Hi, we need a small cotton-picking robot for our university team's entry in the tabletop harvesting contest. It should work its way along a row of plants on its own wheels, spot the open bolls, pull out the cotton and store it on board. The team builds, repairs and runs it: two a year, one to compete and one spare. Motors and boards have to come out with hand tools between rounds.

The field is a flat indoor table with a border wall 102 mm high. The robot has to measure its distance from that wall and also confirm it by touch. There's no room to turn at the plants, so it keeps facing the row whichever way it moves, at 0.25 m/s or better. Bolls sit 178 to 254 mm above the table and take up to 5 N to pull. A jammed stem mustn't break anything. Allow for 0.1 kg of plant hanging on the picker and 0.2 kg of cotton and debris on its way to the store. The store takes at least 0.35 litre of loose cotton, stays covered while driving, and is emptied by hand. The rules want the robot to start inside a 305 mm cube. Keep it under 6.5 kg. It runs from an 11.1 V battery for 0.4 h at an average of 45 W. The stop button must take a 100 N push, and nothing that is raised may drop when the power goes.

We have a student workshop with the usual hand and machine tools. Nearby firms do castings, welding, machining, sheet work, plastics moulding, 3D printing of all kinds, gears, woodwork, springs, coatings and circuit boards.

The designer's answer:

**1. What the table and the plants demand**

The bolls cover a 76 mm band of height. The robot faces them while it travels sideways, so driving, picking and storing each need their own direction. I work with these cases:
- Driving: 6.5 kg to 0.25 m/s in 0.5 s takes 3.3 N. Rolling drag at 5% of the weight adds 3.2 N.
- Picking: 5 N at the boll. In a jam the roller motor stalls, which puts about 0.48 N m on a roller, or 24 N at 20 mm radius.
- Transfer: 0.2 kg at the end of whatever carries it.
- Stop button: 100 N straight down.

**2. Moving sideways without turning**

A two-wheel differential base would have to turn at the plants. At 305 mm square it sweeps a circle of 431 mm. Four omni wheels, two driving each way, let the robot keep its heading.

Each 58 mm wheel sits on a NEMA 17 stepper shaft through a turned hub. At 100 rpm it runs at 0.30 m/s. Two wheels at 0.31 N m push with 2 × 0.31 / 0.029 = 21 N against the 6.5 N needed, so I need no gearbox. The motors' own bearings carry the wheels.

The chassis is one 274 × 252 × 3.04 mm aluminium deck. The wheel motors hang below it on bent steel brackets; tower, store and electronics stand on top.

**3. Reaching every boll with short rollers**

Fixed rollers that span the band plus a 30 mm boll would be 106 mm long. The jam load would then act 94 mm below the lower bearing: 24 × 94 / 6.2 mm³ = 364 MPa in a 4 mm journal. With 50 mm rollers on a lift the lever is 38 mm and the stress 147 MPa, so I lift the head.

- **Lift:** 87 mm of travel takes the rollers from 149 to 286 mm above the table. Two MGN9 rails on the tower's side plates guide a carriage. A short NEMA 17 drives it through a 5 mm screw with a lead of 4 mm. About 1.1 kg moves, plant included, which is 11 N; I rate the drive at 40 N.
- **Reach:** the head slides 30 mm forward on a third rail. A servo turns a 24-tooth, module 1 pinion on a fixed rack: 0.7 N m / 0.012 m = 58 N, and 30 mm takes 143° of the servo's 180°. A brass post in a slot stops the head 1 mm beyond each end.

**4. Pulling fibre and letting go of it**

Two upright rollers stand 44 mm apart. Their 29 mm drums carry trailing hooks to about 42 mm diameter, which leaves 2 mm between the tip circles. A 298:1 gearmotor and a 17:29 spur pair turn each roller at 64 rpm. The rated 0.12 N m gives 5.7 N at one roller's hook tips.

Cotton wraps round anything that turns, so a comb with a spine for each roller stands behind them. Its fingers run between the tiers of hooks, 0.25 mm off the drum. Each motor has its own current limit of 0.49 A. At the limit the controller reverses, then stops. Shaft, roller and comb are still sized for the full stall.

**5. Getting the cotton over the top**

Suction is the obvious alternative. A 30 mm hose at 15 m/s and 2 kPa needs 21 W in the air, and about 53 W at a blower of 40% efficiency. While it runs, that alone exceeds the 45 W average.

Instead, a scoop under the rollers swings over the tower on two 228 mm arms and pours into a funnel at 146°. A clear baffle closes its open back and becomes the slide. Cotton, scoop and brackets are allowed 0.4 kg at 265 mm, or 1.04 N m, and the arms add 0.11 N m. A standard servo, rated at 0.7 N m, is too weak. A worm gearmotor rated at 2.5 N m does it and holds the arms without power.

The motor's shaft ends 32 mm from the middle, but the tower is 108 mm wide. Spacers 29 mm long carry the arms outside it. At rest the right arm lies on a brass post, which takes up the worm's backlash.

**6. A store whose lid shares space with the arm**

The hopper's tub is 50 × 86 × 97 mm inside, or 0.42 litre. A tipping shell covers the tub, but the funnel's mouth behind the shell stays open. The shell also leans over the right arm, so the arms rise only when the shell reports 60° open, and the shell shuts only when the arms' home switch is made.

**7. Finding the border**

Three laser range sensors look left, right and back from 51 mm above the table, well below the wall's top. For touch, a paddle on pan and tilt servos carries a micro switch with a wire whisker. At 85° tilt the wire's tip stands 93 mm above the table, 9 mm under the wall's top, and reaches further out than the shell.

**8. Two robots a year: how the pieces are made**

No tooling pays at this number, so every shape comes from a cutting file, a print or bar stock.
- **Plates and walls:** 5052-H32 aluminium, laser-cut. Plates of 3.04 mm take tapped M3 threads; the thinner walls are bent with a foot.
- **Motor, gearbox and scoop brackets:** 1.9 mm steel with clinch nuts, since 1.9 mm holds fewer than four M3 threads.
- **Hubs and housings:** turned aluminium, with bore and locating face cut in one chucking.
- **Posts and foot:** turned brass.
- **Roller shafts:** turned 42CrMo4.
- **Gears and rack:** cut module 1 teeth in aluminium and brass.
- **Rollers, comb, scoop, shell, hood, cover:** printed resin, for curved thin walls and fine hooks.
- **Hopper, reach and paddle servo mounts, cheeks:** printed PETG.
- **Bought:** motors, servos, wheels, guides, 684 bearings, camera, computer, sensors, regulators and battery.

**9. Leads that follow a moving head**

The 3S, 2.2 Ah pack feeds a 10 A fuse, the main switch and a carrier board. The stop button cuts the motor supply and leaves the logic alive. Wheel and paddle leads run under the deck and rise through a window into the box. Head leads drop through a lined notch in the tower top and hang in a loop that pays out for lift and reach. Each job has its own kind of plug, so a stepper can't land on a servo's socket. Leads of one kind, such as the five stepper leads, could still be swapped, so each needs a label at its plug and at its socket; the labels aren't in the model yet.

**10. Order of assembly**

1. Lift motor, lower corner blocks and side plates with their rails on the deck.
2. Carriage from above, screwed to its nut; then the upper corner blocks.
3. Platform, then the bench-built head, its servo and pinion.
4. Wheel brackets, paddle stand and steppers; box walls, stop button and foot, boards and battery; bin and hopper.
5. Tower top with the worm motor, then arms and scoop. The home switch is set with the arm on its post.
6. Shell, paddle, camera and cover.
7. Range sensors and wheels.

For service, the roller pinions slide off their motor shafts and the cover comes off with three screws. The baffle is bonded, so it is replaced with the scoop.

**11. Check against the brief**

The model doesn't yet include these changes: it lacks the leads' labels and the lid over the funnel's mouth, it doesn't name the condition of the roller shafts' steel, and its pouring angle is untrimmed.

- **305 mm cube:** met in the model. Stowed it measures about 304 × 304 × 296 mm. The shell is 69 mm high, as one of 91 mm would make the robot 319 mm wide and 310 mm high. The scoop's spout is cut off upright, as its full point would make the depth 306 mm. The whisker is 55 mm long, as 58 mm would make the width 307 mm. Only 1 mm is left for the tolerances of all pieces in line, so these have to be added up before release and the built robot has to be measured.
- **Under 6.5 kg:** the pieces add up to about 5.5 kg; to be weighed.
- **0.25 m/s, facing the row:** met, 0.30 m/s.
- **Spotting bolls:** a camera turned 30° toward the head; to be tested.
- **Bolls at 178 to 254 mm:** met, 149 to 286 mm.
- **5 N pull:** met in torque, 5.7 N a roller; the grip on the fibre is to be tested.
- **Jam:** the shaft bends at 147 MPa at full stall, or 441 MPa if its sharp shoulder triples that. Quenched and tempered 42CrMo4 yields at about 900 MPa, so the order must name that condition; the printed hooks and comb are to be tested.
- **0.1 kg on the picker, 0.2 kg in transfer:** met, 11 N of 40 N and 1.15 N m of 2.5 N m.
- **0.35 litre:** met, 0.42 litre in the tub, emptied with the shell open.
- **Covered while driving:** missed in part. The shell covers the tub, but the funnel's mouth stays open behind it. Before release the mouth needs a lid carried by the shell, so that it opens before the arms rise; its way past the worm motor and the load it adds to the shell's servo have to be worked out.
- **Border by distance and touch:** provided; to be tested.
- **0.4 h at 45 W:** not shown yet. 24.4 Wh / 45 W = 0.54 h to empty, but 0.43 h if a fifth stays in the pack to spare its cells, which leaves little for ageing. A run with a used pack has to be timed; if it falls short, the pack must be larger.
- **100 N on the stop button:** to be tested. It acts 34 mm outside the rear wheels' line, 3.4 N m, against about 4.6 N m from a weight of 5.5 kg. With the scoop swung to the rear the robot may tip. A brass foot under the deck's rear right corner, 3 mm clear of the table, then catches the push: the line from the foot to the rear left wheel passes 6 mm behind the button. Even without help from the weight the foot would carry only 3.4 N m / 0.046 m = 74 N. Its gap has to be tested.
- **Nothing drops:** met for the arms. The lift relies on its motor's detent torque, against about 7 mN m from the weight; to be tested. The open shell and the raised paddle have no brake, only the friction in their servos' gears; also to be tested. Whichever sinks needs a brake or a balancing spring before release.
- **Hand tools:** met, as motors and boards are held by screws; whether a change fits between rounds is to be tested.

Other open points: the scoop clears the table by only 2.4 mm, so the table must be flat, and the gap has to be measured with 0.2 kg in the scoop. The rollers may run only with the head out, or cotton falls on the carriage. Some cotton may miss the funnel, and the pouring angle will need trimming with real bolls; if that doesn't cure it, the baffle's slant or the funnel's mouth must change.

design.py (build123d, millimetres) builds the pieces and their assembly, and ends with product, the parts list, where each made piece names the folder of its shop programs. Its other words: bodies: what moves as one, the first standing still; joins: how the copies of a body hold; joints: a tree, each at 0 in the pose drawn; stops: copies that meet at the end of a range; couples: gears, screws, belts and cables; rolls: how it runs on the floor; cables: drawn only; order: each copy with the way it comes from, and how far; show: about six seconds of the product at work; along: threaded on before the wire is fixed; yearly: how many are made in a year; spec: the ratings, loads, sizes and flows of such a product; drives: what moves each axis; tools: tool points with their payload; tolerances: datums, sizes and fits that matter, by piece. Part 1 of 4:

FILE: design.py
"""Tabletop cotton-picking robot: four omni wheels, a twin-roller head on a lift, a swinging scoop, a tipping shell and a wall feeler."""

import math
from collections import defaultdict

from build123d import *


# ---- Stock and holes
PLATE, SHEET, STEEL = 3.04, 1.52, 1.9  # aluminium plate, aluminium sheet, steel sheet
WALL = 2  # printed shells
M3, M3_CORE, M3_CLEAR, M4, M4_CLEAR = 3, 2.5, 3.4, 4, 4.5
BIG_PILOT, PILOT, SMALL_PILOT = 2.8, 2.3, 1.8  # for thread-forming screws of 3.5, 2.9 and 2.2
DRIVER_WAY, HEAD_CLEAR = 4.5, 6.2  # holes that pass a driver, and an M3 head
CLINCH_D, CLINCH_H = 4.2, 8  # hole for clinch nuts and standoffs; the standoffs' height
LEAD_IN = 0.3
FOOT = 16  # bent feet of the upright sheets

# ---- Standard faces
NEMA, NEMA_HOLES, NEMA_PILOT, NEMA_SHAFT, NEMA_FLAT = 42.3, 31, 22, 5, 2  # NEMA 17
NEMA_PLUG = 5
SERVO_L, SERVO_W, SERVO_H, SERVO_NOSE = 40.5, 20.2, 45, 10  # standard servo, measured from its horn
SERVO_LUG, SERVO_LUG_T, SERVO_LUG_L, SERVO_HOLES = 17, 2.5, 54.5, (48, 10)
SERVO_MID, SERVO_LEAD = SERVO_NOSE - SERVO_L / 2, (SERVO_NOSE + 3, 0, 5 - SERVO_H)
HORN_D, HORN_T, HORN_CIRCLE, HORN_RECESS = 20, 2.5, 14, (5.6, 1)
RAIL_W, RAIL_H, RAIL_PITCH, RAIL_SEAT, GUIDE_H, GUIDE_W = 9, 6.5, 20, 3, 10, 20  # MGN9
LONG_BLOCK, SHORT_BLOCK, BLOCK_HOLES, BLOCK_THREAD = (39.9, 16), (28.9, 10), 15, 3  # MGN9H and MGN9C: length, hole pitch
N20_HOLES, N20_SHAFT, N20_FLAT, N20_L = 9, 3, 1, 24
BEARING_BORE, BEARING_D, BEARING_W, BEARING_SEAT, JOURNAL = 4, 9, 4, 8.995, 3.985  # 684: outer ring pressed, inner ring a slip fit

# ---- Deck
DECK_W, DECK_D, DECK_Z = 274, 252, 63
DECK_UNDER = DECK_Z - PLATE
NOTCH_W, NOTCH_D = 206, 16
SCOOP_SLOT_X, SCOOP_SLOT_W, SCOOP_SLOT_END = 41, 7, -93
SPARE_HOLES = [(-125, -113), (-110, -113), (130, -120), (-130, 120)]
DECK_WINDOWS = [(-78, 14.5, 36, 39), (84, 16, 38, 46), (-22, 68, 36, 26)]  # x, y, width, depth; the hopper's floor covers the second
PADDLE_WAY = (69, -56)
STOP_AT, STOP_THREAD = (100, 111), 16  # the stop button faces up, so that pressing it doesn't move the robot
DECK_FOOT_AT, DECK_FOOT_GAP = (126, 120), 3  # behind the stop button and clear of the table, to catch a push that tips the robot
P_CLIP_BORE, P_CLIP_WALL, P_CLIP_W, P_CLIP_T, P_CLIP_REACH = 8, 1, 8, 1.6, 9
DECK_CLIPS, HEAD_CLIP = [(52, -22), (-5, -16), (52, 2), (45, 102)], (-17, 78)
GROMMET_BORE, GROMMET_HOLE, GROMMET_D, GROMMET_LIP = 14, 16, 20, 1.5  # the leads pass with their plugs on
TRIM_T, TRIM_GRIP = 0.8, 2.5

# ---- Wheel drives
WHEEL_D, ROW_GAP, STAR_T, STAR_D, WHEEL_OUT = 58, 12, 7, 55, 18
TYRES, TYRE_D, TYRE_L, TYRE_PIN = 5, 11.5, 19, 2
AXLE_Z = WHEEL_D / 2
DRIVES = {"front left": ((-105, -74), (-1, 0)), "front right": ((106, -79), (0, -1)), "rear right": ((105, 74), (1, 0)), "rear left": ((-106, 79), (0, 1))}
STEPPER_L, STEPPER_SHAFT = 40, 35
HUB_BORE, HUB_SPIGOT_PLAY, HUB_HOLE = 5.02, 0.04, 2.7
BRACKET_W, BRACKET_TOP, BRACKET_HOLES, BRACKET_ROWS = 42, 39, 28, (8.5, 32.5)
HUB_FLANGE, HUB_T, HUB_BOSS, HUB_L, HUB_SPIGOT, HUB_SPIGOT_L, HUB_CIRCLE, HUB_SET, HUB_TURN = 23, 2.5, 11, 8, 8, 6, 17, 5.2, 30

# ---- Tower and lift
TOWER_W, SIDE_Y, SIDE_D, SIDE_H = 108, -80, 68, 149
SIDE_X = TOWER_W / 2 - PLATE
CORNER_W, CORNER_H, CORNER_L, CORNER_SIDE, CORNER_DOWN = 7.938, 11.112, 34, 24, 10
LIFT_Y, LIFT_RANGE = -85, (-12, 75)
LIFT_RAIL_L, LIFT_RAIL_HOLES, LIFT_RAIL_Z = 125, 6, 137.5
LIFT_MOTOR_L, LEAD_D, LEAD_L, LEAD = 23, 5, 124, 4
NUT_FLANGE, NUT_T, NUT_D, NUT_L, NUT_HOLES = 20, 3, 8, 7, 14
CARRIAGE_Z, CARRIAGE_D, CARRIAGE_H, CARRIAGE_T, CARRIAGE_WALL, BLOCK_UP = 86, 48, 44, 4.76, 5.6, 20
CARRIAGE_X = SIDE_X - GUIDE_H
CHEEK_SCREWS, CHEEK_PAD = 32, (9, 9)  # pitch; width and height of the pads that take them
HOME_Y, HOME_HOLES, HOME_BEAM, FLAG_W = -53, 19, 13, 3
POST_D, POST_THREAD, POST_DRILL = 6.35, 8, 10
LIFT_POST_L, LIFT_POSTS = 108, 40
TOWER_POST_L, TOWER_POST_X, TOWER_POST_FRONT = 146.5, 46.5, -34
TOWER_POST_REAR = (94, 20)  # left and right
TOP_Y, TOP_FLANGE = (-39, 103.3), 9
TOP_Z = DECK_Z + TOWER_POST_L + SHEET
HEAD_WAY, MOTOR_WAY = (-21, 22, 19, 5), (-16, 78)  # notch: x, width, depth, radius; hole: x, y

# ---- Platform and reach
PLATFORM_Z, PLATFORM_W, PLATFORM_Y = CARRIAGE_Z + CARRIAGE_T + LIFT_POST_L + PLATE, 78, (-109, -44)
REACH, REACH_RAIL_L, REACH_RAIL_HOLES, REACH_RAIL_Y, REACH_BLOCK_Y = 30, 64, 3, -76, -62
STOP_POST, STOP_POST_L, REACH_SPARE = (16, -88), 12.5, 1  # the post stands beside the rack, and stops the head just beyond its working stroke
REACH_RANGE = (-REACH_SPARE, REACH + REACH_SPARE)
MODULE, BACKLASH, GEAR_W, REACH_TEETH = 1, 0.25, 5, 24
RACK_W, RACK_H, RACK_TEETH, RACK_SCREWS = 6.35, 25.4, (-11, 3), (-28, 4)

# ---- Head; its datum is under the head plate, midway between the rollers
HEAD_Y, HEAD_Z = -132, PLATFORM_Z + GUIDE_H
REACH_SERVO = (24.5, 74, RACK_H - GUIDE_H + MODULE * (REACH_TEETH / 2 - 1))
HEAD_PLATE_W, HEAD_PLATE_Y = 77, (-23.5, 83)
HOOD_W, HOOD_Y, HOOD_H, HOOD_NOSE, HOOD_SHOULDER, HOOD_EDGE = 82, (-26, 34), 40, 20, 11, 3
WING_W, WING_H, WING_SCREW, WING_HOLES, HOOD_BOSS = 9.5, 12, (35, 55), (70, 42), (0, -19)
ROLLER_X, ROLLER_D, ROLLER_Z = 22, 29, (-51, -1)
TIER_Z, TIER_PITCH, TIERS, HOOKS, HOOK_TURN = -47, 10, 5, 6, 22
HOOK = [(13, -1.4, 0, 5), (17.5, 2, 30, 3), (20, 5.2, 42, 1.2)]  # sections: out from the axis, trailing by, slant, diameter
HOUSING_D, HOUSING_FLANGE, HOUSING_T, HOUSING_Z, HOUSING_LIP, HOUSING_HOLES = 13, 25, 2, (-12, 3), 7.4, 19
SLEEVE_L, SLEEVE_D, INNER_SPACER = 6, 8.9, (4.1, 5.6)  # between the outer rings; bore and outside of the one between the inner rings
SHAFT_SHOULDER = HOUSING_Z[1] - 2 * BEARING_W - SLEEVE_L
SHAFT_D, SHAFT_NECK, NECK_L, SHAFT_Z, SHAFT_FLAT, DRIVE_FLAT, SHAFT_DRIVE = 6.35, 5.4, 1.5, (-34, 10.5), 0.5, 0.8, -15
CLIP_Z, CLIP_D, CLIP_GROOVE = 8.6, 3.2, 0.65  # DIN 6799
GEAR_TEETH, PINION_TEETH, GEAR_Z, PINION_X = 29, 17, 3.5, 11
PINION_Y = math.sqrt((MODULE * (GEAR_TEETH + PINION_TEETH) / 2) ** 2 - (ROLLER_X - PINION_X) ** 2)
GEAR_BOSS, GEAR_BORE, PINION_BORE = 5.6, (4.04, 1.53), (3.06, 1.03)  # bores: diameter and flat
PINION_BOSS, MOTOR_SHAFT_WAY = (7, 0.4), 4.2
HORN_WAY, HORN_SPIGOT = 3, (HORN_RECESS[0] - 0.06, 0.8)
BRIDGE_Z, BRIDGE_T, BRIDGE_WEB, BRIDGE_LEG = 12, 3, 1.4, (27, 26)
COMB_W, COMB_Y, COMB_T, COMB_SCREWS = 74, (19.5, 36), 5.4, (18, (25.5, 32.5))  # its foot
SPINE_X, SPINE_Y, FINGER_T, FINGER_GAP = (26, 34), (22, 33), 4, 0.25
FINGER_FACE, FINGER_BACK = [(18, 35), (22.5, 72)], [(15.5, 55), (16, 115)]  # from the tip on: radius, and angle past the nip
CRADLE_T, CRADLE_W, CRADLE_L, CRADLE_POST, CRADLE_SEAT, PAN_POST = 4.6, 24, 57, 19.5, 4, 13
CRADLE_RELIEF, COMB_ROOM = (2.5, 10), 1  # depth and height of the cradle's relief; the comb's gap to the platform at the inner stop

# ---- Scoop swing
ARM_Y, ARM_Z, ARM_DROOP, ARM_RANGE = 10, 246, 48, (0, 180)
ARM_L, ARM_W, ARM_CIRCLE = 228, 32, 23
ARM_SLOTS, ARM_SLOT_FIRST, ARM_SLOT_PITCH, ARM_SLOT = 17, 41, 10, (5, 17)
GEARBOX_W, GEARBOX_L, GEARBOX_H, GEARBOX_HOLES, CAN_D, CAN_L, CAN_UP = 34, 50, 40, (40, 28), 35, 49, 2.5
WORM_SHAFT, WORM_SHAFT_L, WORM_FLAT = 8, 64, 3
GEARBOX_FOOT, GEARBOX_FOOT_HOLES = 19, (12, 30)
ARM_HUB_X, ARM_HUB_T, ARM_HUB_BOSS, ARM_HUB_L, ARM_HUB_PILOT, ARM_HUB_BORE = 29.5, 3, 16, 10, 12, 8.02
SPACER_D, SPACER_L = 31, 29
ARM_X = ARM_HUB_X + SPACER_L
ARM_REST_Y = -66  # the post on which the right arm lies at 0
ANGLE_W, ANGLE_LEGS, ANGLE_HOLES, ANGLE_PITCH = 26, (20, 15), (14, 10), 15
SCOOP_R, SCOOP_BACK, SCOOP_BOW, SCOOP_RIM, SCOOP_BASE, TAB_W, TAB_T = 42, -19, -7, 19, -92, 30, 3  # along the arm from its end, and across it
SCOOP_SPOUT = [(39.5, 2, 28), (33, 9.5, 47), (24.5, 16.5, 49), (16, 24.5, 46), (8.5, 32, 52)]  # x, y and the way the wall faces
SCOOP_KEEL = [(40.5, 2, 20), (35, 10, 42), (27.5, 17.5, 45), (19, 26, 47), (9.5, 32.5, 60)]
SCOOP_HEEL, SCOOP_TOE = 15, -72  # the toe is raised to clear the floor
SCOOP_TIP = 3.2  # taken off the spout's point, which would end outside the 305 cube
SCOOP_FLOOR = -2  # the floor begins here, to pass the lift motor
BAFFLE = [(-SCOOP_R, -150), (10, -117), (SCOOP_R, -116)]  # its top edge with the scoop down: ahead of deck and lift motor, and slanted toward the hopper
BAFFLE_TOP, BAFFLE_LEAN, BAFFLE_T, BAFFLE_RIM, BOND = 88, 3.5, 1.6, (6, 1.2), 0.1
POUR = 146  # the swing at which the scoop empties into the hopper

# ---- Shell and bin
SHELL_AXIS, SHELL_TILT, SHELL_RANGE, SHELL_OFFSET = (124, 130), 47, (0, 110), (6, 15)
SHELL_L, SHELL_W, SHELL_H, SHELL_Y, SHELL_END_R, SHELL_CROWN_R, SHELL_DRAFT = 168, 100, 69, 9, 48, 42, 3  # the height keeps the crown inside the 305 cube
SHELL_LIP, SHELL_LIP_SLOPE = 137, (0.4, -0.25)  # the lip is cut back over the gear motor
SHELL_WALL, LUG_T, LUG_R, PIVOT_D, PIVOT_L = 2.6, 5, 11, 6, 8
BIN_X, BIN_Y, BIN_H, BIN_T, BIN_SLOPE = (57, 137), (-26, 65), 99, 1.9, (108, 84)
BIN_FRONT_SCREWS, BIN_BACK_SCREW, BIN_BACK_FOOT, BIN_BACK_LOW = (68, 112), 109, 28, 30
BIN_EAR, EAR_TRAVEL = (30, 17), 6  # carries the scoop's home switch, which is set in two upright slots
SQUARE_NUT = (5.5, 1.8)  # DIN 562 M3; the switch's body keeps it from turning
HOPPER_X, HOPPER_Y, HOPPER_WALL = (BIN_X[0] + 0.5, 110), (BIN_Y[0] + BIN_T + 0.5, BIN_Y[1] - 0.5), 1.2
FUNNEL_X, FUNNEL_Y, FUNNEL_H, FUNNEL_GAP = (-2, 100), (37, 125), (62, 167), 1.5  # its mouth; heights of throat and mouth
HOPPER_SCREWS = [(66, -15), (102, -15), (84, 46)]

# ---- Paddle unit
STAND_X, STAND_Y, STAND_H, STAND_T, STAND_RIB = (83, 126), (-112, -52), 47, 5, (-104, 3, 20)
STAND_SCREWS, STAND_SEAT = [(110, -94), (110, -66)], 5.5  # reached through the servo's cut-out
PAN_AT, PAN_RANGE = (114, -92, DECK_Z + STAND_H + SERVO_LUG), (-100, 20)
TILT_AT, TILT_RANGE = (-8, -18, 16), (0, 90)  # from the pan horn
FEEL = 85  # the tilt at which the whisker stands ahead of the paddle's edge and reaches down to the field's 102 mm border
PAN_FLOOR, PAN_FRONT = 3.6, (-37, -19, -13, 2.5)  # the wall with the spare horn pattern: left, right, face, thickness
PADDLE_W, PADDLE_H, PADDLE_R, PADDLE_HUB = 42, 93, 10, 13
SWITCH_SIZE, SWITCH_HOLES, SWITCH_AT = (27.8, 15.9, 10.3), (22.2, 10.3), (7, 68)  # V-type micro switch
WHISKER_AT, WHISKER_L, WHISKER_D, WHISKER_SWING = (-5, 10.5, 5), 55, 1, 6.4

# ---- Box
COVER_X, COVER_Y, COVER_H, COVER_R = (-137, -67), (-26, 111), 143, 30
VENTS, VENT_Z, VENT_PITCH, VENT_Y, VENT = 10, 12, 13, 39.5, (65, 4)
TIE_Z, TIE_SLOT, TIE_X, TIE_Y = (39.5, 79.5), (13, 3.5), -120.5, -15
COVER_BOSSES, COVER_TAB = [(-132, 0), (-132, 32)], (-85, 117)
FRONT_EDGE = [(-49, 0), (-49, 83), (-57, 97), (-67, 109)]
FRONT_WINDOW, FRONT_SCREWS = (-79.5, 58, 47, 44, 9), (-124, -60)
MOUNT_AT, MOUNT_W, MOUNT_H, MOUNT_NOSE, MOUNT_SCREWS, CAMERA_YAW = (-127, 93), 43, 37.5, (40, 18), [(12, 9), (12, 29)], 30
CAMERA, CAMERA_HOLES, CAMERA_UP, CAMERA_GAP, LENS_UP, LENS_HOLES, PCB = (35.6, 44.5), (29, 19), 10, 3, 13, 20, 1.6
BOARD_WALL_X, BOARD_WALL_Y, BOARD_WALL_H, BOARD_WALL_SCREW = -128, (-8, 90), 134, 20
BOARD, BOARD_R, BOARD_AT, BOARD_HOLES = (90, 120), 3, (41, 134), (82, 112)
REAR_Y, REAR_X, REAR_H, REAR_T, REAR_SCREWS = 105.5, (-113, -4), 140, 1.9, (-104, -66, -22)
COMPUTER, COMPUTER_AT, COMPUTER_HOLES, COMPUTER_HOLES_UP = (56, 85), (-84, 158.5), (49, 58), 10
PANEL_X, PANEL = -24, {"Fuse holder": (95, 12), "Main switch": (130, 12)}  # height, thread
PANEL_DEPTH = 30
BATTERY, BATTERY_AT, BATTERY_PLUG, STRAP, TRAY_EAR = (34, 106, 24), (22, 41), 8, (20, 1.2), 60
REGULATOR, REGULATOR_HOLES, REGULATORS = (20, 43, 11), 50, [(-34, 20), (-12, 20)]
RANGERS = [((-112, 12), (-1, 0)), ((130, 20), (1, 0)), ((-24, 120), (0, 1))]
RANGER, RANGER_HOLES, RANGER_DROP, RANGER_FOOT = (25, 11), 20, 11, (16, 10)

# Sockets of the carrier board, from its middle
DRIVER_PITCH, DRIVER_X = 21.5, -39
SOCKETS = {name: (DRIVER_X, (2 - k) * DRIVER_PITCH + 2) for k, name in enumerate(("front right", "rear right", "lift", "rear left", "front left"))} | {
    "battery": (31, -52), "stop": (18, -52), "scoop": (-5, -52), "logic feed": (31, -41), "left roller": (-4, -29.5), "right roller": (9, -29.5),
    "encoder": (19, -12), "link": (35, -12), "feeler": (35, -5), "lift home": (35, 2), "scoop home": (35, 9),
    "reach": (36, 16.5), "pan": (36, 24), "tilt": (36, 31.5), "shell": (36, 39), "servo regulator": (19, 52)}

X, Y, Z = Vector(1, 0, 0), Vector(0, 1, 0), Vector(0, 0, 1)
CUT, KEEP = Mode.SUBTRACT, Mode.INTERSECT
ON_BASE, UNDER_TOP = (Align.CENTER, Align.CENTER, Align.MIN), (Align.CENTER, Align.CENTER, Align.MAX)
SIDES = (-1, 1)


# ---- Features that many pieces share
def at(origin, out=Z, x=None):
    """A place whose z points along out."""
    return Plane(Vector(origin), x_dir=x, z_dir=out).location


def point(place, *spot):
    return (place * Location(Vector(*spot))).position


def grid(width, depth, x=0, y=0, z=0):
    return [(x + i * width / 2, y + j * depth / 2, z) for i in SIDES for j in SIDES]


def circle(diameter, count, start=0, z=0):
    turns = [math.radians(start + 360 * k / count) for k in range(count)]
    return [(diameter / 2 * math.cos(t), diameter / 2 * math.sin(t), z) for t in turns]


def both(size, middle=0):
    return middle - size / 2, middle + size / 2


def slab(xs, ys, zs, mode=Mode.ADD):
    with Locations((min(xs), min(ys), min(zs))):
        Box(max(xs) - min(xs), max(ys) - min(ys), max(zs) - min(zs), align=Align.MIN, mode=mode)


def boss(diameter, spots, height, out=Z):
    with Locations(*[at(spot, out) for spot in spots]):
        Cylinder(diameter / 2, height, align=ON_BASE)


def drill(diameter, spots, depth, out=Z):
    """Holes from spots on a face that looks along out."""
    with Locations(*[at(spot, out) for spot in spots]):
        Cylinder(diameter / 2, depth, align=UNDER_TOP, mode=CUT)


def round_holes(diameter, spots):
    with Locations(*[spot[:2] for spot in spots]):
        Circle(diameter / 2, mode=CUT)


def turned(*profile):
    """A body of revolution about z from (radius, z) points."""
    with BuildSketch(Plane.XZ) as half:
        Polygon(*profile, align=None)
    revolve(half.sketch, Axis.Z)


def tapped_end(z, way, thread=POST_THREAD, drilled=POST_DRILL):
    """Profile points of a blind M3 hole from the drill's point out to the end face at z; way points out of that face."""
    return [(0, z - way * (drilled + 0.75)), (M3_CORE / 2, z - way * drilled), (M3_CORE / 2, z - way * thread), (M3 / 2, z - way * thread), (M3 / 2, z)]


def angle_section(plane, foot, leg, t):
    """A sheet bent through 90 degrees with its outer corner at the origin; foot runs along x and leg along y, either way."""
    tx, ty = math.copysign(t, foot), math.copysign(t, leg)
    with BuildSketch() as section:
        Polygon((0, 0), (foot, 0), (foot, ty), (tx, ty), (tx, leg), (0, leg), align=None)
        fillet(section.vertices().sort_by_distance((0, 0, 0))[0], 2 * t)
        fillet(section.vertices().sort_by_distance((tx, ty, 0))[0], t)
    return plane * section.sketch


def d_bore(diameter, flat):
    """The outline of a hole for a shaft with a flat toward +x."""
    with BuildSketch() as bore:
        Circle(diameter / 2)
        with Locations((flat, 0)):
            Rectangle(diameter, diameter, align=(Align.MIN, Align.CENTER), mode=CUT)
    return bore.sketch


def spur_outline(teeth):
    """Involute teeth of 20 degrees, one of them on +x."""
    pitch = MODULE * teeth / 2
    base, root, tip = pitch * math.cos(math.radians(20)), pitch - 1.25 * MODULE, pitch + MODULE
    involute = lambda r: math.tan(math.acos(base / r)) - math.acos(base / r)
    half = lambda r: (math.pi * MODULE - BACKLASH) / (4 * pitch) + involute(pitch) - involute(max(r, base))
    spot = lambda r, a: (r * math.cos(a), r * math.sin(a))
    start, step = max(base, root + 0.1), 2 * math.pi / teeth
    with BuildSketch() as outline:
        with BuildLine():
            for a in (k * step for k in range(teeth)):
                for side in SIDES:
                    Line(spot(root, a + side * half(start)), spot(start, a + side * half(start)))
                    ThreePointArc(*[spot(r, a + side * half(r)) for r in (start, pitch, tip)])
                ThreePointArc(spot(tip, a - half(tip)), spot(tip, a), spot(tip, a + half(tip)))
                ThreePointArc(spot(root, a + half(start)), spot(root, a + step / 2), spot(root, a + step - half(start)))
        make_face()
    return outline.sketch


# ---- Hole patterns that two pieces share, in the robot's frame
def drive_frame(name):
    """On a wheel motor's face: z out along the axle, y up."""
    (x, y), way = DRIVES[name]
    return at((x, y, AXLE_Z), Vector(way), Z.cross(Vector(way)))


def bracket_spots(name):
    """A motor bracket's screws on top of the deck: the row at the wheel, then the inner row."""
    return [tuple(point(drive_frame(name), side * BRACKET_HOLES / 2, DECK_Z - AXLE_Z, -row)) for row in BRACKET_ROWS for side in SIDES]


def ranger_frame(spot, way):
    """Under the deck, above a range sensor: z the way it looks, y up."""
    return at((*spot, DECK_UNDER), Vector(way), Z.cross(Vector(way)))


def servo_lugs(z=SERVO_LUG_T - SERVO_LUG):
    return grid(*SERVO_HOLES, x=SERVO_MID, z=z)


def under_arm(y, gap=0):
    """The height at y of a line that runs gap under the lowered arms' edge."""
    droop = math.radians(ARM_DROOP)
    return ARM_Z - (ARM_Y - y) * math.tan(droop) - (ARM_W / 2 + gap) / math.cos(droop)


def rail_holes(count):
    return [(k - (count - 1) / 2) * RAIL_PITCH for k in range(count)]


CORNER_X = SIDE_X - CORNER_W / 2
CORNER_SPOTS = grid(2 * CORNER_X, CORNER_DOWN, y=SIDE_Y)
TOWER_POSTS = [(side * TOWER_POST_X, y) for side, rear in zip(SIDES, TOWER_POST_REAR) for y in (TOWER_POST_FRONT, rear)]
HOME_SPOTS = [(x, HOME_Y) for x in both(HOME_HOLES)]
FRONT_SPOTS = [(x, COVER_Y[0] + 10) for x in FRONT_SCREWS]
REAR_SPOTS = [(x, REAR_Y - 10) for x in REAR_SCREWS]
BOARD_WALL_SHARED = sorted(bracket_spots("rear left"))[:2]
BOARD_WALL_SPOT = (BOARD_WALL_SHARED[0][0], BOARD_WALL_SCREW)
BIN_CLEAR, BIN_SHARED = (sorted(bracket_spots("rear right"), key=lambda spot: spot[1])[k : k + 2] for k in (0, 2))
BIN_FRONT_SPOTS = [(x, BIN_Y[0] - 9) for x in BIN_FRONT_SCREWS]
BIN_BACK_SPOT = (BIN_BACK_SCREW, BIN_SHARED[0][1])
TRAY_SPOTS = [(BATTERY_AT[0], y) for y in both(2 * TRAY_EAR, BATTERY_AT[1])]
REGULATOR_SPOTS = [(x, end) for x, y in REGULATORS for end in both(REGULATOR_HOLES, y)]
RANGER_SPOTS = [tuple(point(ranger_frame(*ranger), x, 0, -RANGER_FOOT[1])) for ranger in RANGERS for x in both(RANGER_FOOT[0])]
GEARBOX_SPOTS = grid(GEARBOX_W + 2 * GEARBOX_FOOT_HOLES[0], GEARBOX_FOOT_HOLES[1], y=ARM_Y)
TOWER_CLIP = GEARBOX_SPOTS[1]
BRACKET_NUTS = [(x, DECK_UNDER - AXLE_Z - STEEL, -row) for x in both(BRACKET_HOLES) for row in BRACKET_ROWS]
GEARBOX_NUTS = [(x, TOP_Z - ARM_Z + STEEL, GEARBOX_FOOT_HOLES[0]) for x in both(GEARBOX_FOOT_HOLES[1])]
ANGLE_NUTS = [([(-ANGLE_HOLES[0], y, STEEL) for y in both(ANGLE_PITCH)], Z), ([(-STEEL, y, ANGLE_HOLES[1]) for y in both(ANGLE_PITCH)], -X)]
RACK_AT = (REACH_SERVO[0] + GEAR_W / 2, HEAD_Y + REACH_SERVO[1], PLATFORM_Z)
RACK_SPOTS = [(RACK_AT[0], RACK_AT[1] + y) for y in RACK_SCREWS]
BLOCK_SPOTS = grid(BLOCK_HOLES, SHORT_BLOCK[1], y=REACH_BLOCK_Y - HEAD_Y)
COMB_SPOTS = [(side * COMB_SCREWS[0], y) for side in SIDES for y in COMB_SCREWS[1]]
CHEEK_SPOTS = grid(2 * CARRIAGE_X - CHEEK_PAD[0], CHEEK_SCREWS)
ARM_REST = (ARM_REST_Y, under_arm(ARM_REST_Y, POST_D / 2))
ARM_SWITCH = (ARM_X + PLATE / 2, under_arm(BIN_Y[0] - HOME_BEAM, -0.5))  # x, z: the arm's edge cuts the beam a third of a degree before it rests
ARM_SWITCH_SLOTS = [(x, ARM_SWITCH[1] - DECK_Z) for x in both(HOME_HOLES, ARM_SWITCH[0])]
SWING = Location((0, ARM_Y, ARM_Z), (ARM_DROOP, 0, 0))
SCOOP_AT = SWING * at((0, -ARM_L, 0), Z, -X)
SWITCH_SPOTS = [(side * SWITCH_HOLES[0] / 2, -side * SWITCH_HOLES[1] / 2) for side in SIDES]
SHELL_SERVO_Y = BIN_Y[1] + PLATE - SERVO_LUG + SERVO_LUG_T
MOUNT_WEDGE = MOUNT_W * math.tan(math.radians(CAMERA_YAW))
MOUNT_CORNER = Location((0, -MOUNT_WEDGE, 0), (0, 0, CAMERA_YAW))
LENS_SPOTS = [(x, 0, PCB) for x in both(LENS_HOLES)]
CAMERA_SEAT = MOUNT_CORNER * at((MOUNT_NOSE[0] / 2, -MOUNT_NOSE[1], CAMERA_UP), -Y, X)


# ---- Chassis
def make_deck():
    with BuildPart() as deck:
        with BuildSketch():
            Rectangle(DECK_W, DECK_D)
            with Locations((0, -DECK_D / 2)):
                Rectangle(NOTCH_W, 2 * NOTCH_D, mode=CUT)
            fillet(vertices(), 3)
            with Locations(*[(side * SCOOP_SLOT_X, -DECK_D / 2) for side in SIDES]):
                SlotOverall(DECK_D + 2 * SCOOP_SLOT_END, SCOOP_SLOT_W, rotation=90, mode=CUT)
            for x, y, width, depth in DECK_WINDOWS:
                with Locations((x, y)):
                    RectangleRounded(width, depth, 6, mode=CUT)
            with Locations(*[(x, BATTERY_AT[1]) for x in both(BATTERY[0] + 3.5, BATTERY_AT[0])]):
                SlotOverall(STRAP[0] + 5, 3.5, rotation=90, mode=CUT)
            round_holes(NEMA_PILOT + 0.5, [(0, LIFT_Y)])
            round_holes(GROMMET_HOLE, [PADDLE_WAY])
            round_holes(STOP_THREAD + 0.3, [STOP_AT])
            round_holes(M3_CLEAR, [spot for name in DRIVES for spot in bracket_spots(name)] + grid(NEMA_HOLES, NEMA_HOLES, y=LIFT_Y))
            round_holes(M3_CLEAR, CORNER_SPOTS + TOWER_POSTS + COVER_BOSSES + SPARE_HOLES + [DECK_FOOT_AT])
            round_holes(M3, HOME_SPOTS + FRONT_SPOTS + REAR_SPOTS + BIN_FRONT_SPOTS + TRAY_SPOTS + REGULATOR_SPOTS + RANGER_SPOTS)
            round_holes(M3, [BOARD_WALL_SPOT, BIN_BACK_SPOT, COVER_TAB] + DECK_CLIPS + HOPPER_SCREWS + STAND_SCREWS)
        extrude(amount=-PLATE)
    return deck.part


def make_motor_bracket():
    """Origin on the motor's face. NEMA 17 pattern."""
    top = DECK_UNDER - AXLE_Z
    with BuildPart() as bracket:
        extrude(angle_section(Plane((0, top, STEEL), x_dir=Y, z_dir=X), -top - NEMA / 2, -BRACKET_TOP, STEEL), BRACKET_W / 2, both=True)
        fillet(edges().filter_by(Axis.Z).group_by(Axis.Y)[0] + edges().filter_by(Axis.Y).group_by(Axis.Z)[0], 4)
        drill(NEMA_PILOT + 0.5, [(0, 0, STEEL)], STEEL)
        drill(M3_CLEAR, grid(NEMA_HOLES, NEMA_HOLES, z=STEEL), STEEL)
        drill(CLINCH_D, BRACKET_NUTS, STEEL, -Y)
        drill(18, [(0, top, -sum(BRACKET_ROWS) / 2 - 2)], STEEL, Y)  # lightening hole
    return bracket.part


def make_wheel_hub():
    """Origin where the flange meets the wheel; the set screw lies on +x."""
    bore, spigot = HUB_BORE / 2, (HUB_SPIGOT - HUB_SPIGOT_PLAY) / 2
    with BuildPart() as hub:
        turned((bore, -HUB_SPIGOT_L), (spigot - LEAD_IN, -HUB_SPIGOT_L), (spigot, LEAD_IN - HUB_SPIGOT_L), (spigot, 0), (HUB_FLANGE / 2, 0), (HUB_FLANGE / 2, HUB_T),
               (HUB_BOSS / 2, HUB_T), (HUB_BOSS / 2, HUB_L - LEAD_IN), (HUB_BOSS / 2 - LEAD_IN, HUB_L), (bore, HUB_L))
        drill(HUB_HOLE, circle(HUB_CIRCLE, 6, z=HUB_T), HUB_T)
        drill(M3, [(HUB_BOSS / 2, 0, HUB_SET)], HUB_BOSS / 2, X)
    return hub.part


def make_ranger_bracket():
    with BuildPart() as bracket:
        slab(both(RANGER[0] + 2), (0, -3), (0, -RANGER_FOOT[1] - 5))
        slab(both(RANGER[0] + 2), (0, -RANGER_DROP - 6), (0, -5))
        fillet(edges().filter_by(Axis.X).sort_by_distance((0, -3, -5))[0], 1.5)
        drill(M3_CLEAR, [(x, 0, -RANGER_FOOT[1]) for x in both(RANGER_FOOT[0])], 3, Y)
        drill(SMALL_PILOT, [(x, -RANGER_DROP, 0) for x in both(RANGER_HOLES)], 5)
    return bracket.part


def make_battery_tray():
    width, length = BATTERY[0] + 0.6, BATTERY[1] + 0.6
    with BuildPart() as tray:
        with BuildSketch():
            RectangleRounded(width + 2 * WALL, length + 2 * WALL, 3)
        extrude(amount=8)
        with BuildSketch():
            SlotCenterToCenter(2 * TRAY_EAR, 10, rotation=90)
            round_holes(M3_CLEAR, [(0, y) for y in both(2 * TRAY_EAR)])
        extrude(amount=WALL)
        slab(both(width), both(length), (WALL, 8), CUT)
        for side in SIDES:
            slab((side * BATTERY[0] / 2, side * width), both(STRAP[0] + 2), (0, 8), CUT)
    return tray.part


# ---- Tower and lift
def make_side_plate():
    """x across the plate, y up from the deck; the same piece serves both sides."""
    with BuildPart() as plate:
        with BuildSketch():
            Rectangle(SIDE_D, SIDE_H, align=(Align.CENTER, Align.MIN))
            fillet(vertices().group_by(Axis.Y)[-1], 5)
            round_holes(M3_CLEAR, grid(CORNER_SIDE, SIDE_H - CORNER_H, y=SIDE_H / 2) + [(ARM_REST[0] - SIDE_Y, ARM_REST[1] - DECK_Z)])
            round_holes(M3, [(LIFT_Y - SIDE_Y, LIFT_RAIL_Z - DECK_Z + z) for z in lift_rail_screws()])
        extrude(amount=PLATE / 2, both=True)
    return plate.part


def lift_rail_screws():
    holes = rail_holes(LIFT_RAIL_HOLES)
    return [holes[k] for k in (0, 2, 3, 5)]


def make_corner_block():
    with BuildPart() as block:
        Box(CORNER_W, CORNER_L, CORNER_H)
        drill(M3, [(CORNER_W / 2, y, 0) for y in both(CORNER_SIDE)], CORNER_W, X)
        drill(M3, [(0, y, CORNER_H / 2) for y in both(CORNER_DOWN)], CORNER_H)
    return block.part


def make_carriage():
    """The floor, on which nut and posts are clamped metal to metal. Origin under it, on the lead screw."""
    with BuildPart() as carriage:
        with BuildSketch():
            Rectangle(2 * CARRIAGE_X - 0.4, CARRIAGE_D)
            Rectangle(FLAG_W, HOME_Y - LIFT_Y + 3, align=(Align.CENTER, Align.MIN))  # flag for the home switch
            fillet(vertices(), 1)
            Circle(NUT_D / 2 + 0.15, mode=CUT)
            round_holes(M3_CLEAR, grid(LIFT_POSTS, LIFT_POSTS) + circle(NUT_HOLES, 2, 90) + CHEEK_SPOTS)
        extrude(amount=CARRIAGE_T)
    return carriage.part


def make_carriage_cheek():
    """Origin on the floor's top, on the face that meets the guide block; x inward. MGN9H pattern."""
    width, height = CHEEK_PAD
    with BuildPart() as cheek:
        slab((0, CARRIAGE_WALL), both(CARRIAGE_D), (0, CARRIAGE_H - CARRIAGE_T))
        for y in both(CHEEK_SCREWS):
            slab((0, width), both(width, y), (0, height))
        drill(PILOT, [(width / 2, y, 0) for y in both(CHEEK_SCREWS)], height + 1, -Z)
        drill(M3_CLEAR, [(CARRIAGE_WALL, y, z) for y, z, _ in grid(BLOCK_HOLES, LONG_BLOCK[1], y=BLOCK_UP - CARRIAGE_T)], CARRIAGE_WALL, X)
    return cheek.part


def post(length):
    r = POST_D / 2
    with BuildPart() as rod:
        turned(*tapped_end(0, -1), (r - LEAD_IN, 0), (r, LEAD_IN), (r, length - LEAD_IN), (r - LEAD_IN, length), *tapped_end(length, 1)[::-1])
    return rod.part


def make_lift_post():
    return post(LIFT_POST_L)


def make_tower_post():
    return post(TOWER_POST_L)


def blind_post(length):
    """Tapped at its origin only."""
    r = POST_D / 2
    with BuildPart() as rod:
        turned(*tapped_end(0, -1), (r - LEAD_IN, 0), (r, LEAD_IN), (r, length - LEAD_IN), (r - LEAD_IN, length), (0, length))
    return rod.part


def make_stop_post():
    return blind_post(STOP_POST_L)


def make_deck_foot():
    return blind_post(DECK_UNDER - DECK_FOOT_GAP)


def make_tower_top():
    """Origin on its top face, above the middle of the deck."""
    with BuildPart() as top:
        with BuildSketch(Plane.XZ.offset(-TOP_Y[1])) as channel:
            Rectangle(TOWER_W, TOP_FLANGE, align=(Align.CENTER, Align.MAX))
            with Locations((0, -SHEET)):
                Rectangle(TOWER_W - 2 * SHEET, TOP_FLANGE, align=(Align.CENTER, Align.MAX), mode=CUT)
            fillet(vertices().group_by(Axis.Y)[1], SHEET)
            fillet(vertices().group_by(Axis.Y)[-1], 2 * SHEET)
        extrude(amount=TOP_Y[1] - TOP_Y[0])
        with BuildSketch():
            with Locations((HEAD_WAY[0], TOP_Y[0])):
                RectangleRounded(HEAD_WAY[1], 2 * HEAD_WAY[2], HEAD_WAY[3])
            with Locations(MOTOR_WAY):
                Circle(GROMMET_HOLE / 2)
            with Locations((FUNNEL_X[0] - FUNNEL_GAP, ARM_Y + GEARBOX_L / 2 + 1)):  # room for the hopper's funnel
                RectangleRounded(TOWER_W + 20, TOP_Y[1], 3, align=Align.MIN)
        extrude(amount=-TOP_FLANGE, mode=CUT)
        drill(M3_CLEAR, TOWER_POSTS + GEARBOX_SPOTS, SHEET)
    return top.part


def make_platform():
    """Origin on its top face, on the lead screw's line."""
    shift = lambda spots: [(x, y - LIFT_Y) for x, y in spots]
    with BuildPart() as platform:
        with BuildSketch():
            with Locations((0, sum(PLATFORM_Y) / 2 - LIFT_Y)):
                RectangleRounded(PLATFORM_W, PLATFORM_Y[1] - PLATFORM_Y[0], 4)
            with Locations(*shift([(side * (SPINE_X[0] + 9), HEAD_Y + SPINE_Y[1] + REACH_SPARE - 9) for side in SIDES])):
                RectangleRounded(20, 20, 2, mode=CUT)  # room for the comb's spines
            round_holes(M3_CLEAR, grid(LIFT_POSTS, LIFT_POSTS) + shift(RACK_SPOTS + [STOP_POST]))
            round_holes(M3, shift([(0, REACH_RAIL_Y + y) for y in rail_holes(REACH_RAIL_HOLES)]))
        extrude(amount=-PLATE)
    return platform.part


def make_rack():
    """Origin on the platform under the pinion, whose tooth stands in the gap at y = 0."""
    pitch, (first, last) = math.pi * MODULE, RACK_TEETH
    flank = lambda rise: (pitch + BACKLASH) / 4 + rise * math.tan(math.radians(20))
    with BuildPart() as rack:
        slab(both(RACK_W), ((first - 0.5) * pitch, (last + 0.5) * pitch), (0, RACK_H))
        with BuildSketch(Plane.YZ):
            with Locations(*[(k * pitch, RACK_H - MODULE) for k in range(first, last + 1)]):
                Polygon(*[(side * flank(rise), rise) for side, rise in ((-1, MODULE), (-1, -1.25 * MODULE), (1, -1.25 * MODULE), (1, MODULE))], align=None)
        extrude(amount=RACK_W, both=True, mode=CUT)
        with BuildSketch(Plane.XZ) as hole:
            Polygon(*tapped_end(0, -1), (0, 0), align=None)
        for y in RACK_SCREWS:
            revolve(Location((0, y, 0)) * hole.sketch, Axis((0, y, 0), Z), mode=CUT)
    return rack.part


# ---- Picking head
def make_head_plate():
    rollers = [(side * ROLLER_X, 0) for side in SIDES]
    with BuildPart() as plate:
        with BuildSketch():
            with Locations((0, sum(HEAD_PLATE_Y) / 2)):
                RectangleRounded(HEAD_PLATE_W, HEAD_PLATE_Y[1] - HEAD_PLATE_Y[0], 3)
            with Locations((REACH_SERVO[0] + GEAR_W / 2, HEAD_PLATE_Y[1])):
                RectangleRounded(GEAR_W + 4, 2 * (HEAD_PLATE_Y[1] - HOOD_Y[1] - 1), 2, mode=CUT)
            with Locations((STOP_POST[0], STOP_POST[1] - HEAD_Y + REACH / 2)):
                SlotOverall(REACH + 2 * REACH_SPARE + POST_D + 0.1, POST_D + 0.6, rotation=90, mode=CUT)
            round_holes(HOUSING_D + 0.2, rollers)
            round_holes(MOTOR_SHAFT_WAY, [(side * PINION_X, PINION_Y) for side in SIDES])
            round_holes(M3_CLEAR, BLOCK_SPOTS + [HOOD_BOSS])
            round_holes(M3, grid(2 * ROLLER_X, HOUSING_HOLES) + COMB_SPOTS + [HEAD_CLIP] + [(side * x, y) for side in SIDES for x, y in (BRIDGE_LEG, WING_SCREW)])
        extrude(amount=PLATE)
    return plate.part


def make_bearing_housing():
    """Origin where the flange meets the head plate. Seat for two 684 bearings."""
    low, high = HOUSING_Z
    r, seat, lip = HOUSING_D / 2, BEARING_SEAT / 2, HOUSING_LIP / 2
    with BuildPart() as housing:
        turned((lip, low), (r - LEAD_IN, low), (r, low + LEAD_IN), (r, -HOUSING_T), (HOUSING_FLANGE / 2, -HOUSING_T), (HOUSING_FLANGE / 2, 0), (r, 0), (r, high - LEAD_IN),
               (r - LEAD_IN, high), (seat + LEAD_IN, high), (seat, high - LEAD_IN), (seat, SHAFT_SHOULDER), (lip, SHAFT_SHOULDER))
        drill(M3_CLEAR, circle(HOUSING_HOLES, 2, 90), HOUSING_T)
    return housing.part


def make_bearing_sleeve():
    with BuildPart() as sleeve:
        turned((HOUSING_LIP / 2, 0), (SLEEVE_D / 2, 0), (SLEEVE_D / 2, SLEEVE_L), (HOUSING_LIP / 2, SLEEVE_L))
    return sleeve.part


def make_bearing_spacer():
    bore, outside = INNER_SPACER
    with BuildPart() as spacer:
        turned((bore / 2, 0), (outside / 2, 0), (outside / 2, SLEEVE_L), (bore / 2, SLEEVE_L))
    return spacer.part


def make_roller_shaft():
    """Origin at the level of the head's datum; both flats face +x."""
    low, high = SHAFT_Z
    r, journal, neck = SHAFT_D / 2, JOURNAL / 2, SHAFT_SHOULDER - NECK_L
    with BuildPart() as shaft:
        turned(*tapped_end(low, -1), (r - LEAD_IN, low), (r, low + LEAD_IN), (r, neck), (SHAFT_NECK / 2, neck), (SHAFT_NECK / 2, SHAFT_SHOULDER), (journal, SHAFT_SHOULDER),
               (journal, CLIP_Z), (CLIP_D / 2, CLIP_Z), (CLIP_D / 2, CLIP_Z + CLIP_GROOVE), (journal, CLIP_Z + CLIP_GROOVE), (journal, high - LEAD_IN), (journal - LEAD_IN, high), (0, high))
        slab((r - DRIVE_FLAT, r), both(SHAFT_D), (low, SHAFT_DRIVE), CUT)
        slab((BEARING_BORE / 2 - SHAFT_FLAT, r), both(SHAFT_D), (HOUSING_Z[1], high), CUT)
    return shaft.part


def make_roller_gear():
    with BuildPart() as gear:
        extrude(spur_outline(GEAR_TEETH), GEAR_W, dir=Z)
        boss(GEAR_BOSS, [(0, 0, 0)], GEAR_Z - HOUSING_Z[1], -Z)
        extrude(d_bore(*GEAR_BORE), GEAR_W, both=True, mode=CUT)
    return gear.part


def make_roller_pinion():
    """Slides on the N20's D shaft, shut in between head plate and bridge, so that a motor can be changed."""
    with BuildPart() as pinion:
        extrude(spur_outline(PINION_TEETH), GEAR_W, dir=Z)
        boss(PINION_BOSS[0], [(0, 0, 0)], PINION_BOSS[1], -Z)
        extrude(d_bore(*PINION_BORE), GEAR_W, both=True, mode=CUT)
    return pinion.part


def make_reach_pinion():
    """Its spigot centres it in the servo's horn."""
    with BuildPart() as pinion:
        extrude(spur_outline(REACH_TEETH), GEAR_W, dir=Z)
        boss(HORN_SPIGOT[0], [(0, 0, 0)], HORN_SPIGOT[1], -Z)
        drill(M3_CLEAR, circle(HORN_CIRCLE, 4, z=GEAR_W), GEAR_W)
        drill(HORN_WAY, [(0, 0, GEAR_W)], GEAR_W + HORN_SPIGOT[1])
    return pinion.part


def tier_heights(side):
    """The left roller has one tier more; the right one's run between them."""
    return [TIER_Z + (k + (side > 0) / 2) * TIER_PITCH for k in range(TIERS - (side > 0))]


def roller(side):
    """Origin at the level of the head's datum. The hooks trail, so that the comb slides the fibre out over their tips."""
    low, high = ROLLER_Z
    r, web, room = ROLLER_D / 2, SHAFT_Z[0] - 3, HOUSING_Z[0] - 2
    with BuildPart() as hook:
        for reach, trail, slant, diameter in HOOK:
            with BuildSketch(Plane((reach, side * trail, 0), x_dir=Z, z_dir=X.rotate(Axis.Z, side * slant))):
                Circle(diameter / 2)
        loft()
    with BuildPart() as drum:
        turned((3.5, low), (r - 1, low), (r, low + 1), (r, high), (r - 1.5, high), (r - 1.5, -6), (HOUSING_D / 2 + 1.5, -6), (HOUSING_D / 2 + 1.5, room), (M3_CLEAR / 2, room), (M3_CLEAR / 2, web), (3.5, web))
        extrude(Plane.XY.offset(SHAFT_Z[0]) * d_bore(SHAFT_D + 0.2, SHAFT_D / 2 - DRIVE_FLAT + 0.1), room - SHAFT_Z[0], mode=CUT)
        drill(SHAFT_D + 0.2, [(0, 0, room)], room - SHAFT_DRIVE + 0.5)
        with Locations(*[(0, 0, z) for z in tier_heights(side)]):
            with PolarLocations(0, HOOKS, -side * HOOK_TURN):
                add(hook.part)
    return drum.part


def make_left_roller():
    return roller(-1)


def make_right_roller():
    return roller(1)


def make_comb():
    """A spine behind each roller. Its bevelled fingers leave the drum at the nip and rise past the hooks' tips; between the spines the way out is open."""
    with BuildPart() as comb:
        slab(both(COMB_W), COMB_Y, (0, -COMB_T))
        slab(both(RAIL_W + 2), COMB_Y, (RAIL_H - GUIDE_H + 0.7, -COMB_T), CUT)
        for side in SIDES:
            spot = lambda r, turn: (side * (ROLLER_X - r * math.cos(math.radians(turn))), r * math.sin(math.radians(turn)))
            tip, (inner, outer), heights = spot(ROLLER_D / 2 + FINGER_GAP, 0), [side * x for x in SPINE_X], tier_heights(-side)
            face, back = [spot(*place) for place in FINGER_FACE], [spot(*place) for place in FINGER_BACK]
            slab((inner, outer), SPINE_Y, (0, heights[0] - FINGER_T / 2))
            fillet([edge for edge in edges(Select.NEW) if abs(edge.center().Z + COMB_T) < 0.01], 1.5)
            with BuildSketch() as finger:
                with BuildLine():
                    ThreePointArc(tip, *face)
                    Polyline(face[-1], (inner, SPINE_Y[0]), (outer, SPINE_Y[0]), back[-1])
                    ThreePointArc(tip, *back)
                make_face()
            for z in heights:
                extrude(Plane.XY.offset(z) * finger.sketch, FINGER_T / 2, both=True)
        with BuildSketch(Plane.XY.offset(-GUIDE_H)) as relief:  # the finger that is level with the platform stays clear of its front edge
            with Locations((0, PLATFORM_Y[0] - HEAD_Y - REACH_SPARE - COMB_ROOM)):
                RectangleRounded(2 * SPINE_X[0], SPINE_Y[1] - SPINE_Y[0], COMB_ROOM, align=(Align.CENTER, Align.MIN))
        extrude(relief.sketch, -FINGER_T, mode=CUT)
        drill(M3_CLEAR, [(x, y, 0) for x, y in COMB_SPOTS], COMB_T)
        drill(M4, [(side * BRIDGE_LEG[0], BRIDGE_LEG[1], 0) for side in SIDES], 0.8)  # for the tips of the bridge's screws
    return comb.part


def make_motor_bridge():
    """Origin on the head's datum. Two N20 face patterns."""
    legs = [(side * BRIDGE_LEG[0], BRIDGE_LEG[1], BRIDGE_Z) for side in SIDES]
    screws = [(side * PINION_X + x, PINION_Y, BRIDGE_Z - BRIDGE_T) for side in SIDES for x in both(N20_HOLES)]
    with BuildPart() as bridge:
        with BuildSketch(Plane.XY.offset(BRIDGE_Z)):
            with Locations((0, BRIDGE_LEG[1] - 4)):
                RectangleRounded(2 * BRIDGE_LEG[0] + 9, 17, 4)
        extrude(amount=-BRIDGE_T)
        boss(8, legs, BRIDGE_Z - PLATE, -Z)
        drill(M3_CLEAR, legs, BRIDGE_Z)
        drill(MOTOR_SHAFT_WAY, [(side * PINION_X, PINION_Y, BRIDGE_Z) for side in SIDES], BRIDGE_T)
        drill(1.9, screws, BRIDGE_T, -Z)
        drill(3.5, screws, BRIDGE_T - BRIDGE_WEB, -Z)
    return bridge.part


def hood_body(inset):
    """The hood's outside, or with inset its room."""
    half, top, front, back = HOOD_W / 2 - inset, HOOD_H - inset, HOOD_Y[0] + inset, HOOD_Y[1] - inset
    knee = HOOD_H - HOOD_NOSE
    with BuildPart() as body:
        with BuildSketch(Plane.YZ):
            Polygon((front, 0), (back, 0), (back, top), (front, top), align=None)
            fillet(vertices().group_by(Axis.Y)[-1].sort_by(Axis.X)[0], HOOD_NOSE - inset)
        extrude(amount=half, both=True)
        with BuildSketch(Plane.XZ):
            with BuildLine():
                Polyline((0, 0), (half, 0), (half, knee - 2))
                TangentArc((half, knee - 2), (half - HOOD_SHOULDER + inset / 2, top), tangent=(0, 1))
                Line((half - HOOD_SHOULDER + inset / 2, top), (0, top))
                mirror(about=Plane.YZ)
            make_face()
        extrude(amount=HOOD_W, both=True, mode=KEEP)
        corners = [e for e in edges() if e.center().Y < back - 1 and e.center().Z > 1 and abs(e.center().X) > 1 and not (abs(e.center().Z - knee + 2) < 0.01)]
        fillet(corners, HOOD_EDGE - inset)
    return body.part

def make_hood():
    """Origin on the head's datum."""
    half = HOOD_W / 2
    wings = [(side * WING_SCREW[0], WING_SCREW[1], WING_H) for side in SIDES]
    with BuildPart() as hood:
        add(hood_body(0))
        add(hood_body(WALL), mode=CUT)
        for side in SIDES:
            slab((side * (half - WING_W), side * half), (HOOD_Y[1], HEAD_PLATE_Y[1]), (0, WING_H))
        slab(both(HOOD_W - 2 * WALL), (0, HEAD_PLATE_Y[1]), (0, PLATE), CUT)
        slab(both(7), (HOOD_Y[0] + 1, HOOD_BOSS[1] + 3.5), (PLATE, PLATE + 8))  # boss
        drill(PILOT, [(*HOOD_BOSS, PLATE)], 8, -Z)
        drill(M3_CLEAR, wings, WING_H)
        drill(M3, [(half, y, (WING_H + PLATE) / 2) for y in WING_HOLES], HOOD_W, X)
        slab((WING_W - half, WING_W - half + 10), (HOOD_Y[1] - WALL, HOOD_Y[1]), (0, 22), CUT)  # way for the motor leads
    return hood.part


def lug_posts(reach, depth, length=SERVO_LUG_L, pilot=PILOT):
    """Two posts under a servo's lugs, in the servo's frame, running from its far side to y = reach."""
    for side in SIDES:
        slab((SERVO_MID + side * (SERVO_L / 2 + 0.3), SERVO_MID + side * length / 2), (reach, -math.copysign(SERVO_W / 2, reach)), (-SERVO_LUG, -SERVO_LUG - depth))
    drill(pilot, servo_lugs(-SERVO_LUG), 9)


def make_servo_cradle():
    """In the reach servo's frame: y up, z toward the pinion. The servo lies on two seats, which set the depth of the mesh."""
    floor, heel, (depth, height) = PLATE - REACH_SERVO[2], SERVO_MID + CRADLE_L / 2, CRADLE_RELIEF
    screws = [(y - REACH_SERVO[1], floor + CRADLE_T, x - REACH_SERVO[0]) for x, y, _ in BLOCK_SPOTS]
    with BuildPart() as cradle:
        slab(both(CRADLE_L, SERVO_MID), (floor, floor + CRADLE_T), both(CRADLE_W, -REACH_SERVO[0]))
        for side in SIDES:
            slab((SERVO_MID + side * (SERVO_L / 2 - CRADLE_SEAT), SERVO_MID + side * CRADLE_L / 2), (floor, -SERVO_W / 2), (-SERVO_LUG, -SERVO_LUG - CRADLE_POST))
        lug_posts(floor, CRADLE_POST, CRADLE_L, BIG_PILOT)
        with BuildSketch():  # the heel passes the tower top's edge when the lift is down
            Polygon((heel, floor), (heel, floor + height + depth), (heel - depth, floor + height), (heel - depth, floor), align=None)
        extrude(amount=-SERVO_H, mode=CUT)
        drill(M3_CLEAR, screws, CRADLE_T, Y)
    return cradle.part


# ---- Scoop swing
def make_gearbox_bracket():
    """Origin on the gearbox's side at its shaft; z outward, y up."""
    floor = TOP_Z - ARM_Z
    with BuildPart() as bracket:
        extrude(angle_section(Plane((0, floor, 0), x_dir=Y, z_dir=X), GEARBOX_H / 2 - floor, GEARBOX_FOOT, STEEL), GEARBOX_L / 2 + 1, both=True)
        fillet(edges().filter_by(Axis.Z).group_by(Axis.Y)[-1] + edges().filter_by(Axis.Y).group_by(Axis.Z)[-1], 4)
        drill(WORM_SHAFT + 4, [(0, 0, STEEL)], STEEL)
        drill(M4_CLEAR, grid(*GEARBOX_HOLES, z=STEEL), STEEL)
        drill(CLINCH_D, GEARBOX_NUTS, STEEL, Y)
    return bracket.part


def make_arm_hub():
    """Origin on the face that meets the spacer; the set screw lies between two holes."""
    bore, pilot, r = ARM_HUB_BORE / 2, ARM_HUB_PILOT / 2, ARM_HUB_BOSS / 2
    with BuildPart() as hub:
        turned((bore, -ARM_HUB_L), (r - LEAD_IN, -ARM_HUB_L), (r, LEAD_IN - ARM_HUB_L), (r, -ARM_HUB_T), (SPACER_D / 2, -ARM_HUB_T), (SPACER_D / 2, 0),
               (pilot, 0), (pilot, ARM_HUB_T - LEAD_IN), (pilot - LEAD_IN, ARM_HUB_T), (bore, ARM_HUB_T))
        drill(M3, circle(ARM_CIRCLE, 4, 45), ARM_HUB_T)
        drill(M4, [(r, 0, -(ARM_HUB_L + ARM_HUB_T) / 2)], r, X)
    return hub.part


def make_arm_spacer():
    with BuildPart() as spacer:
        with BuildSketch():
            Circle(SPACER_D / 2)
            Circle(ARM_HUB_PILOT / 2 + 0.15, mode=CUT)
            round_holes(M3_CLEAR, circle(ARM_CIRCLE, 4, 45))
        extrude(amount=SPACER_L)
    return spacer.part


def make_arm():
    """Origin on the swing axis, x along the arm."""
    with BuildPart() as arm:
        with BuildSketch():
            Circle(ARM_W / 2)
            Rectangle(ARM_L, ARM_W, align=(Align.MIN, Align.CENTER))
            fillet(vertices().group_by(Axis.X)[-1], 1.5)
            with Locations(*[(ARM_SLOT_FIRST + k * ARM_SLOT_PITCH, 0) for k in range(ARM_SLOTS)]):
                RectangleRounded(*ARM_SLOT, 1, mode=CUT)
            round_holes(M3_CLEAR, circle(ARM_CIRCLE, 4) + [(ARM_L - ANGLE_HOLES[0], y) for y in both(ANGLE_PITCH)])
        extrude(amount=PLATE / 2, both=True)
    return arm.part


def make_scoop_bracket():
    """Origin on its outer corner; the long leg runs back along -x, the short one along +z."""
    with BuildPart() as bracket:
        extrude(angle_section(Plane.XZ, -ANGLE_LEGS[0], ANGLE_LEGS[1], STEEL), ANGLE_W / 2, both=True)
        fillet(edges().filter_by(Axis.Z).group_by(Axis.X)[0] + edges().filter_by(Axis.X).group_by(Axis.Z)[-1], 2)
        for spots, out in ANGLE_NUTS:
            drill(CLINCH_D, spots, STEEL, out)
    return bracket.part


def scoop_body(inset):
    """A rounded keel that flows into a pointed spout; with inset, the room inside."""
    r, back, sections = SCOOP_R - inset, SCOOP_BACK - 7 * inset, []
    for z, flank in ((SCOOP_BASE - inset / 4, SCOOP_KEEL), (SCOOP_RIM + inset / 4, SCOOP_SPOUT)):
        half = [(r, SCOOP_BOW)] + [(x - inset * math.cos(math.radians(a)), y - inset * math.sin(math.radians(a))) for x, y, a in flank]
        spots = [Vector(x, y, z) for x, y in half + [(0, SCOOP_BOW + r)] + [(-x, y) for x, y in half[::-1]]]
        corners = [spots[-1], Vector(-r, back, z), Vector(r, back, z), spots[0]]
        nose = Edge.make_spline(spots, [Y * 10, Y * -10], parameters=list(range(len(spots))), scale=False)
        sections.append(Face(Wire([nose, *(Edge.make_line(a, b) for a, b in zip(corners, corners[1:]))])))
    with BuildPart() as body:
        loft(sections, ruled=True)
    return body.part


TOE_SLOPE = (SCOOP_TOE - SCOOP_BASE) / (SCOOP_BOW + SCOOP_R - SCOOP_HEEL)


def scoop_room(inset):
    """The room above the scoop's floor and toe, inset from the outside."""
    end = SCOOP_BOW + SCOOP_R + 5
    toe = SCOOP_BASE + TOE_SLOPE * (end - SCOOP_HEEL) + 1.4 * inset
    with BuildPart() as room:
        add(scoop_body(inset))
        with BuildSketch(Plane.YZ):
            Polygon((SCOOP_FLOOR, SCOOP_BASE - 5), (end, SCOOP_BASE - 5), (end, toe), (SCOOP_HEEL - 0.4 * inset, SCOOP_BASE + inset), (SCOOP_FLOOR, SCOOP_BASE + inset), align=None)
        extrude(amount=SCOOP_R, both=True, mode=CUT)
    return room.part


def make_scoop():
    """Origin midway between the arms' ends; y along the arms, z toward the rim."""
    with BuildPart() as scoop:
        add(scoop_body(0))
        split(bisect_by=Plane((0, SCOOP_HEEL, SCOOP_BASE), z_dir=(0, -TOE_SLOPE, 1)))
        split(bisect_by=Plane((0, SCOOP_BOW + SCOOP_R - SCOOP_TIP, SCOOP_RIM), z_dir=(-Y).rotate(Axis.X, ARM_DROOP)))  # upright with the scoop down
        with BuildSketch(Plane.XZ):
            with Locations(*[(side * (ARM_X + PLATE - TAB_W / 2), 0) for side in SIDES]):
                RectangleRounded(TAB_W, ARM_W, 3)
            round_holes(M3_CLEAR, grid(2 * (ARM_X - ANGLE_HOLES[1]), ANGLE_PITCH))
        extrude(amount=-TAB_T)
        add(scoop_room(WALL), mode=CUT)
    return scoop.part
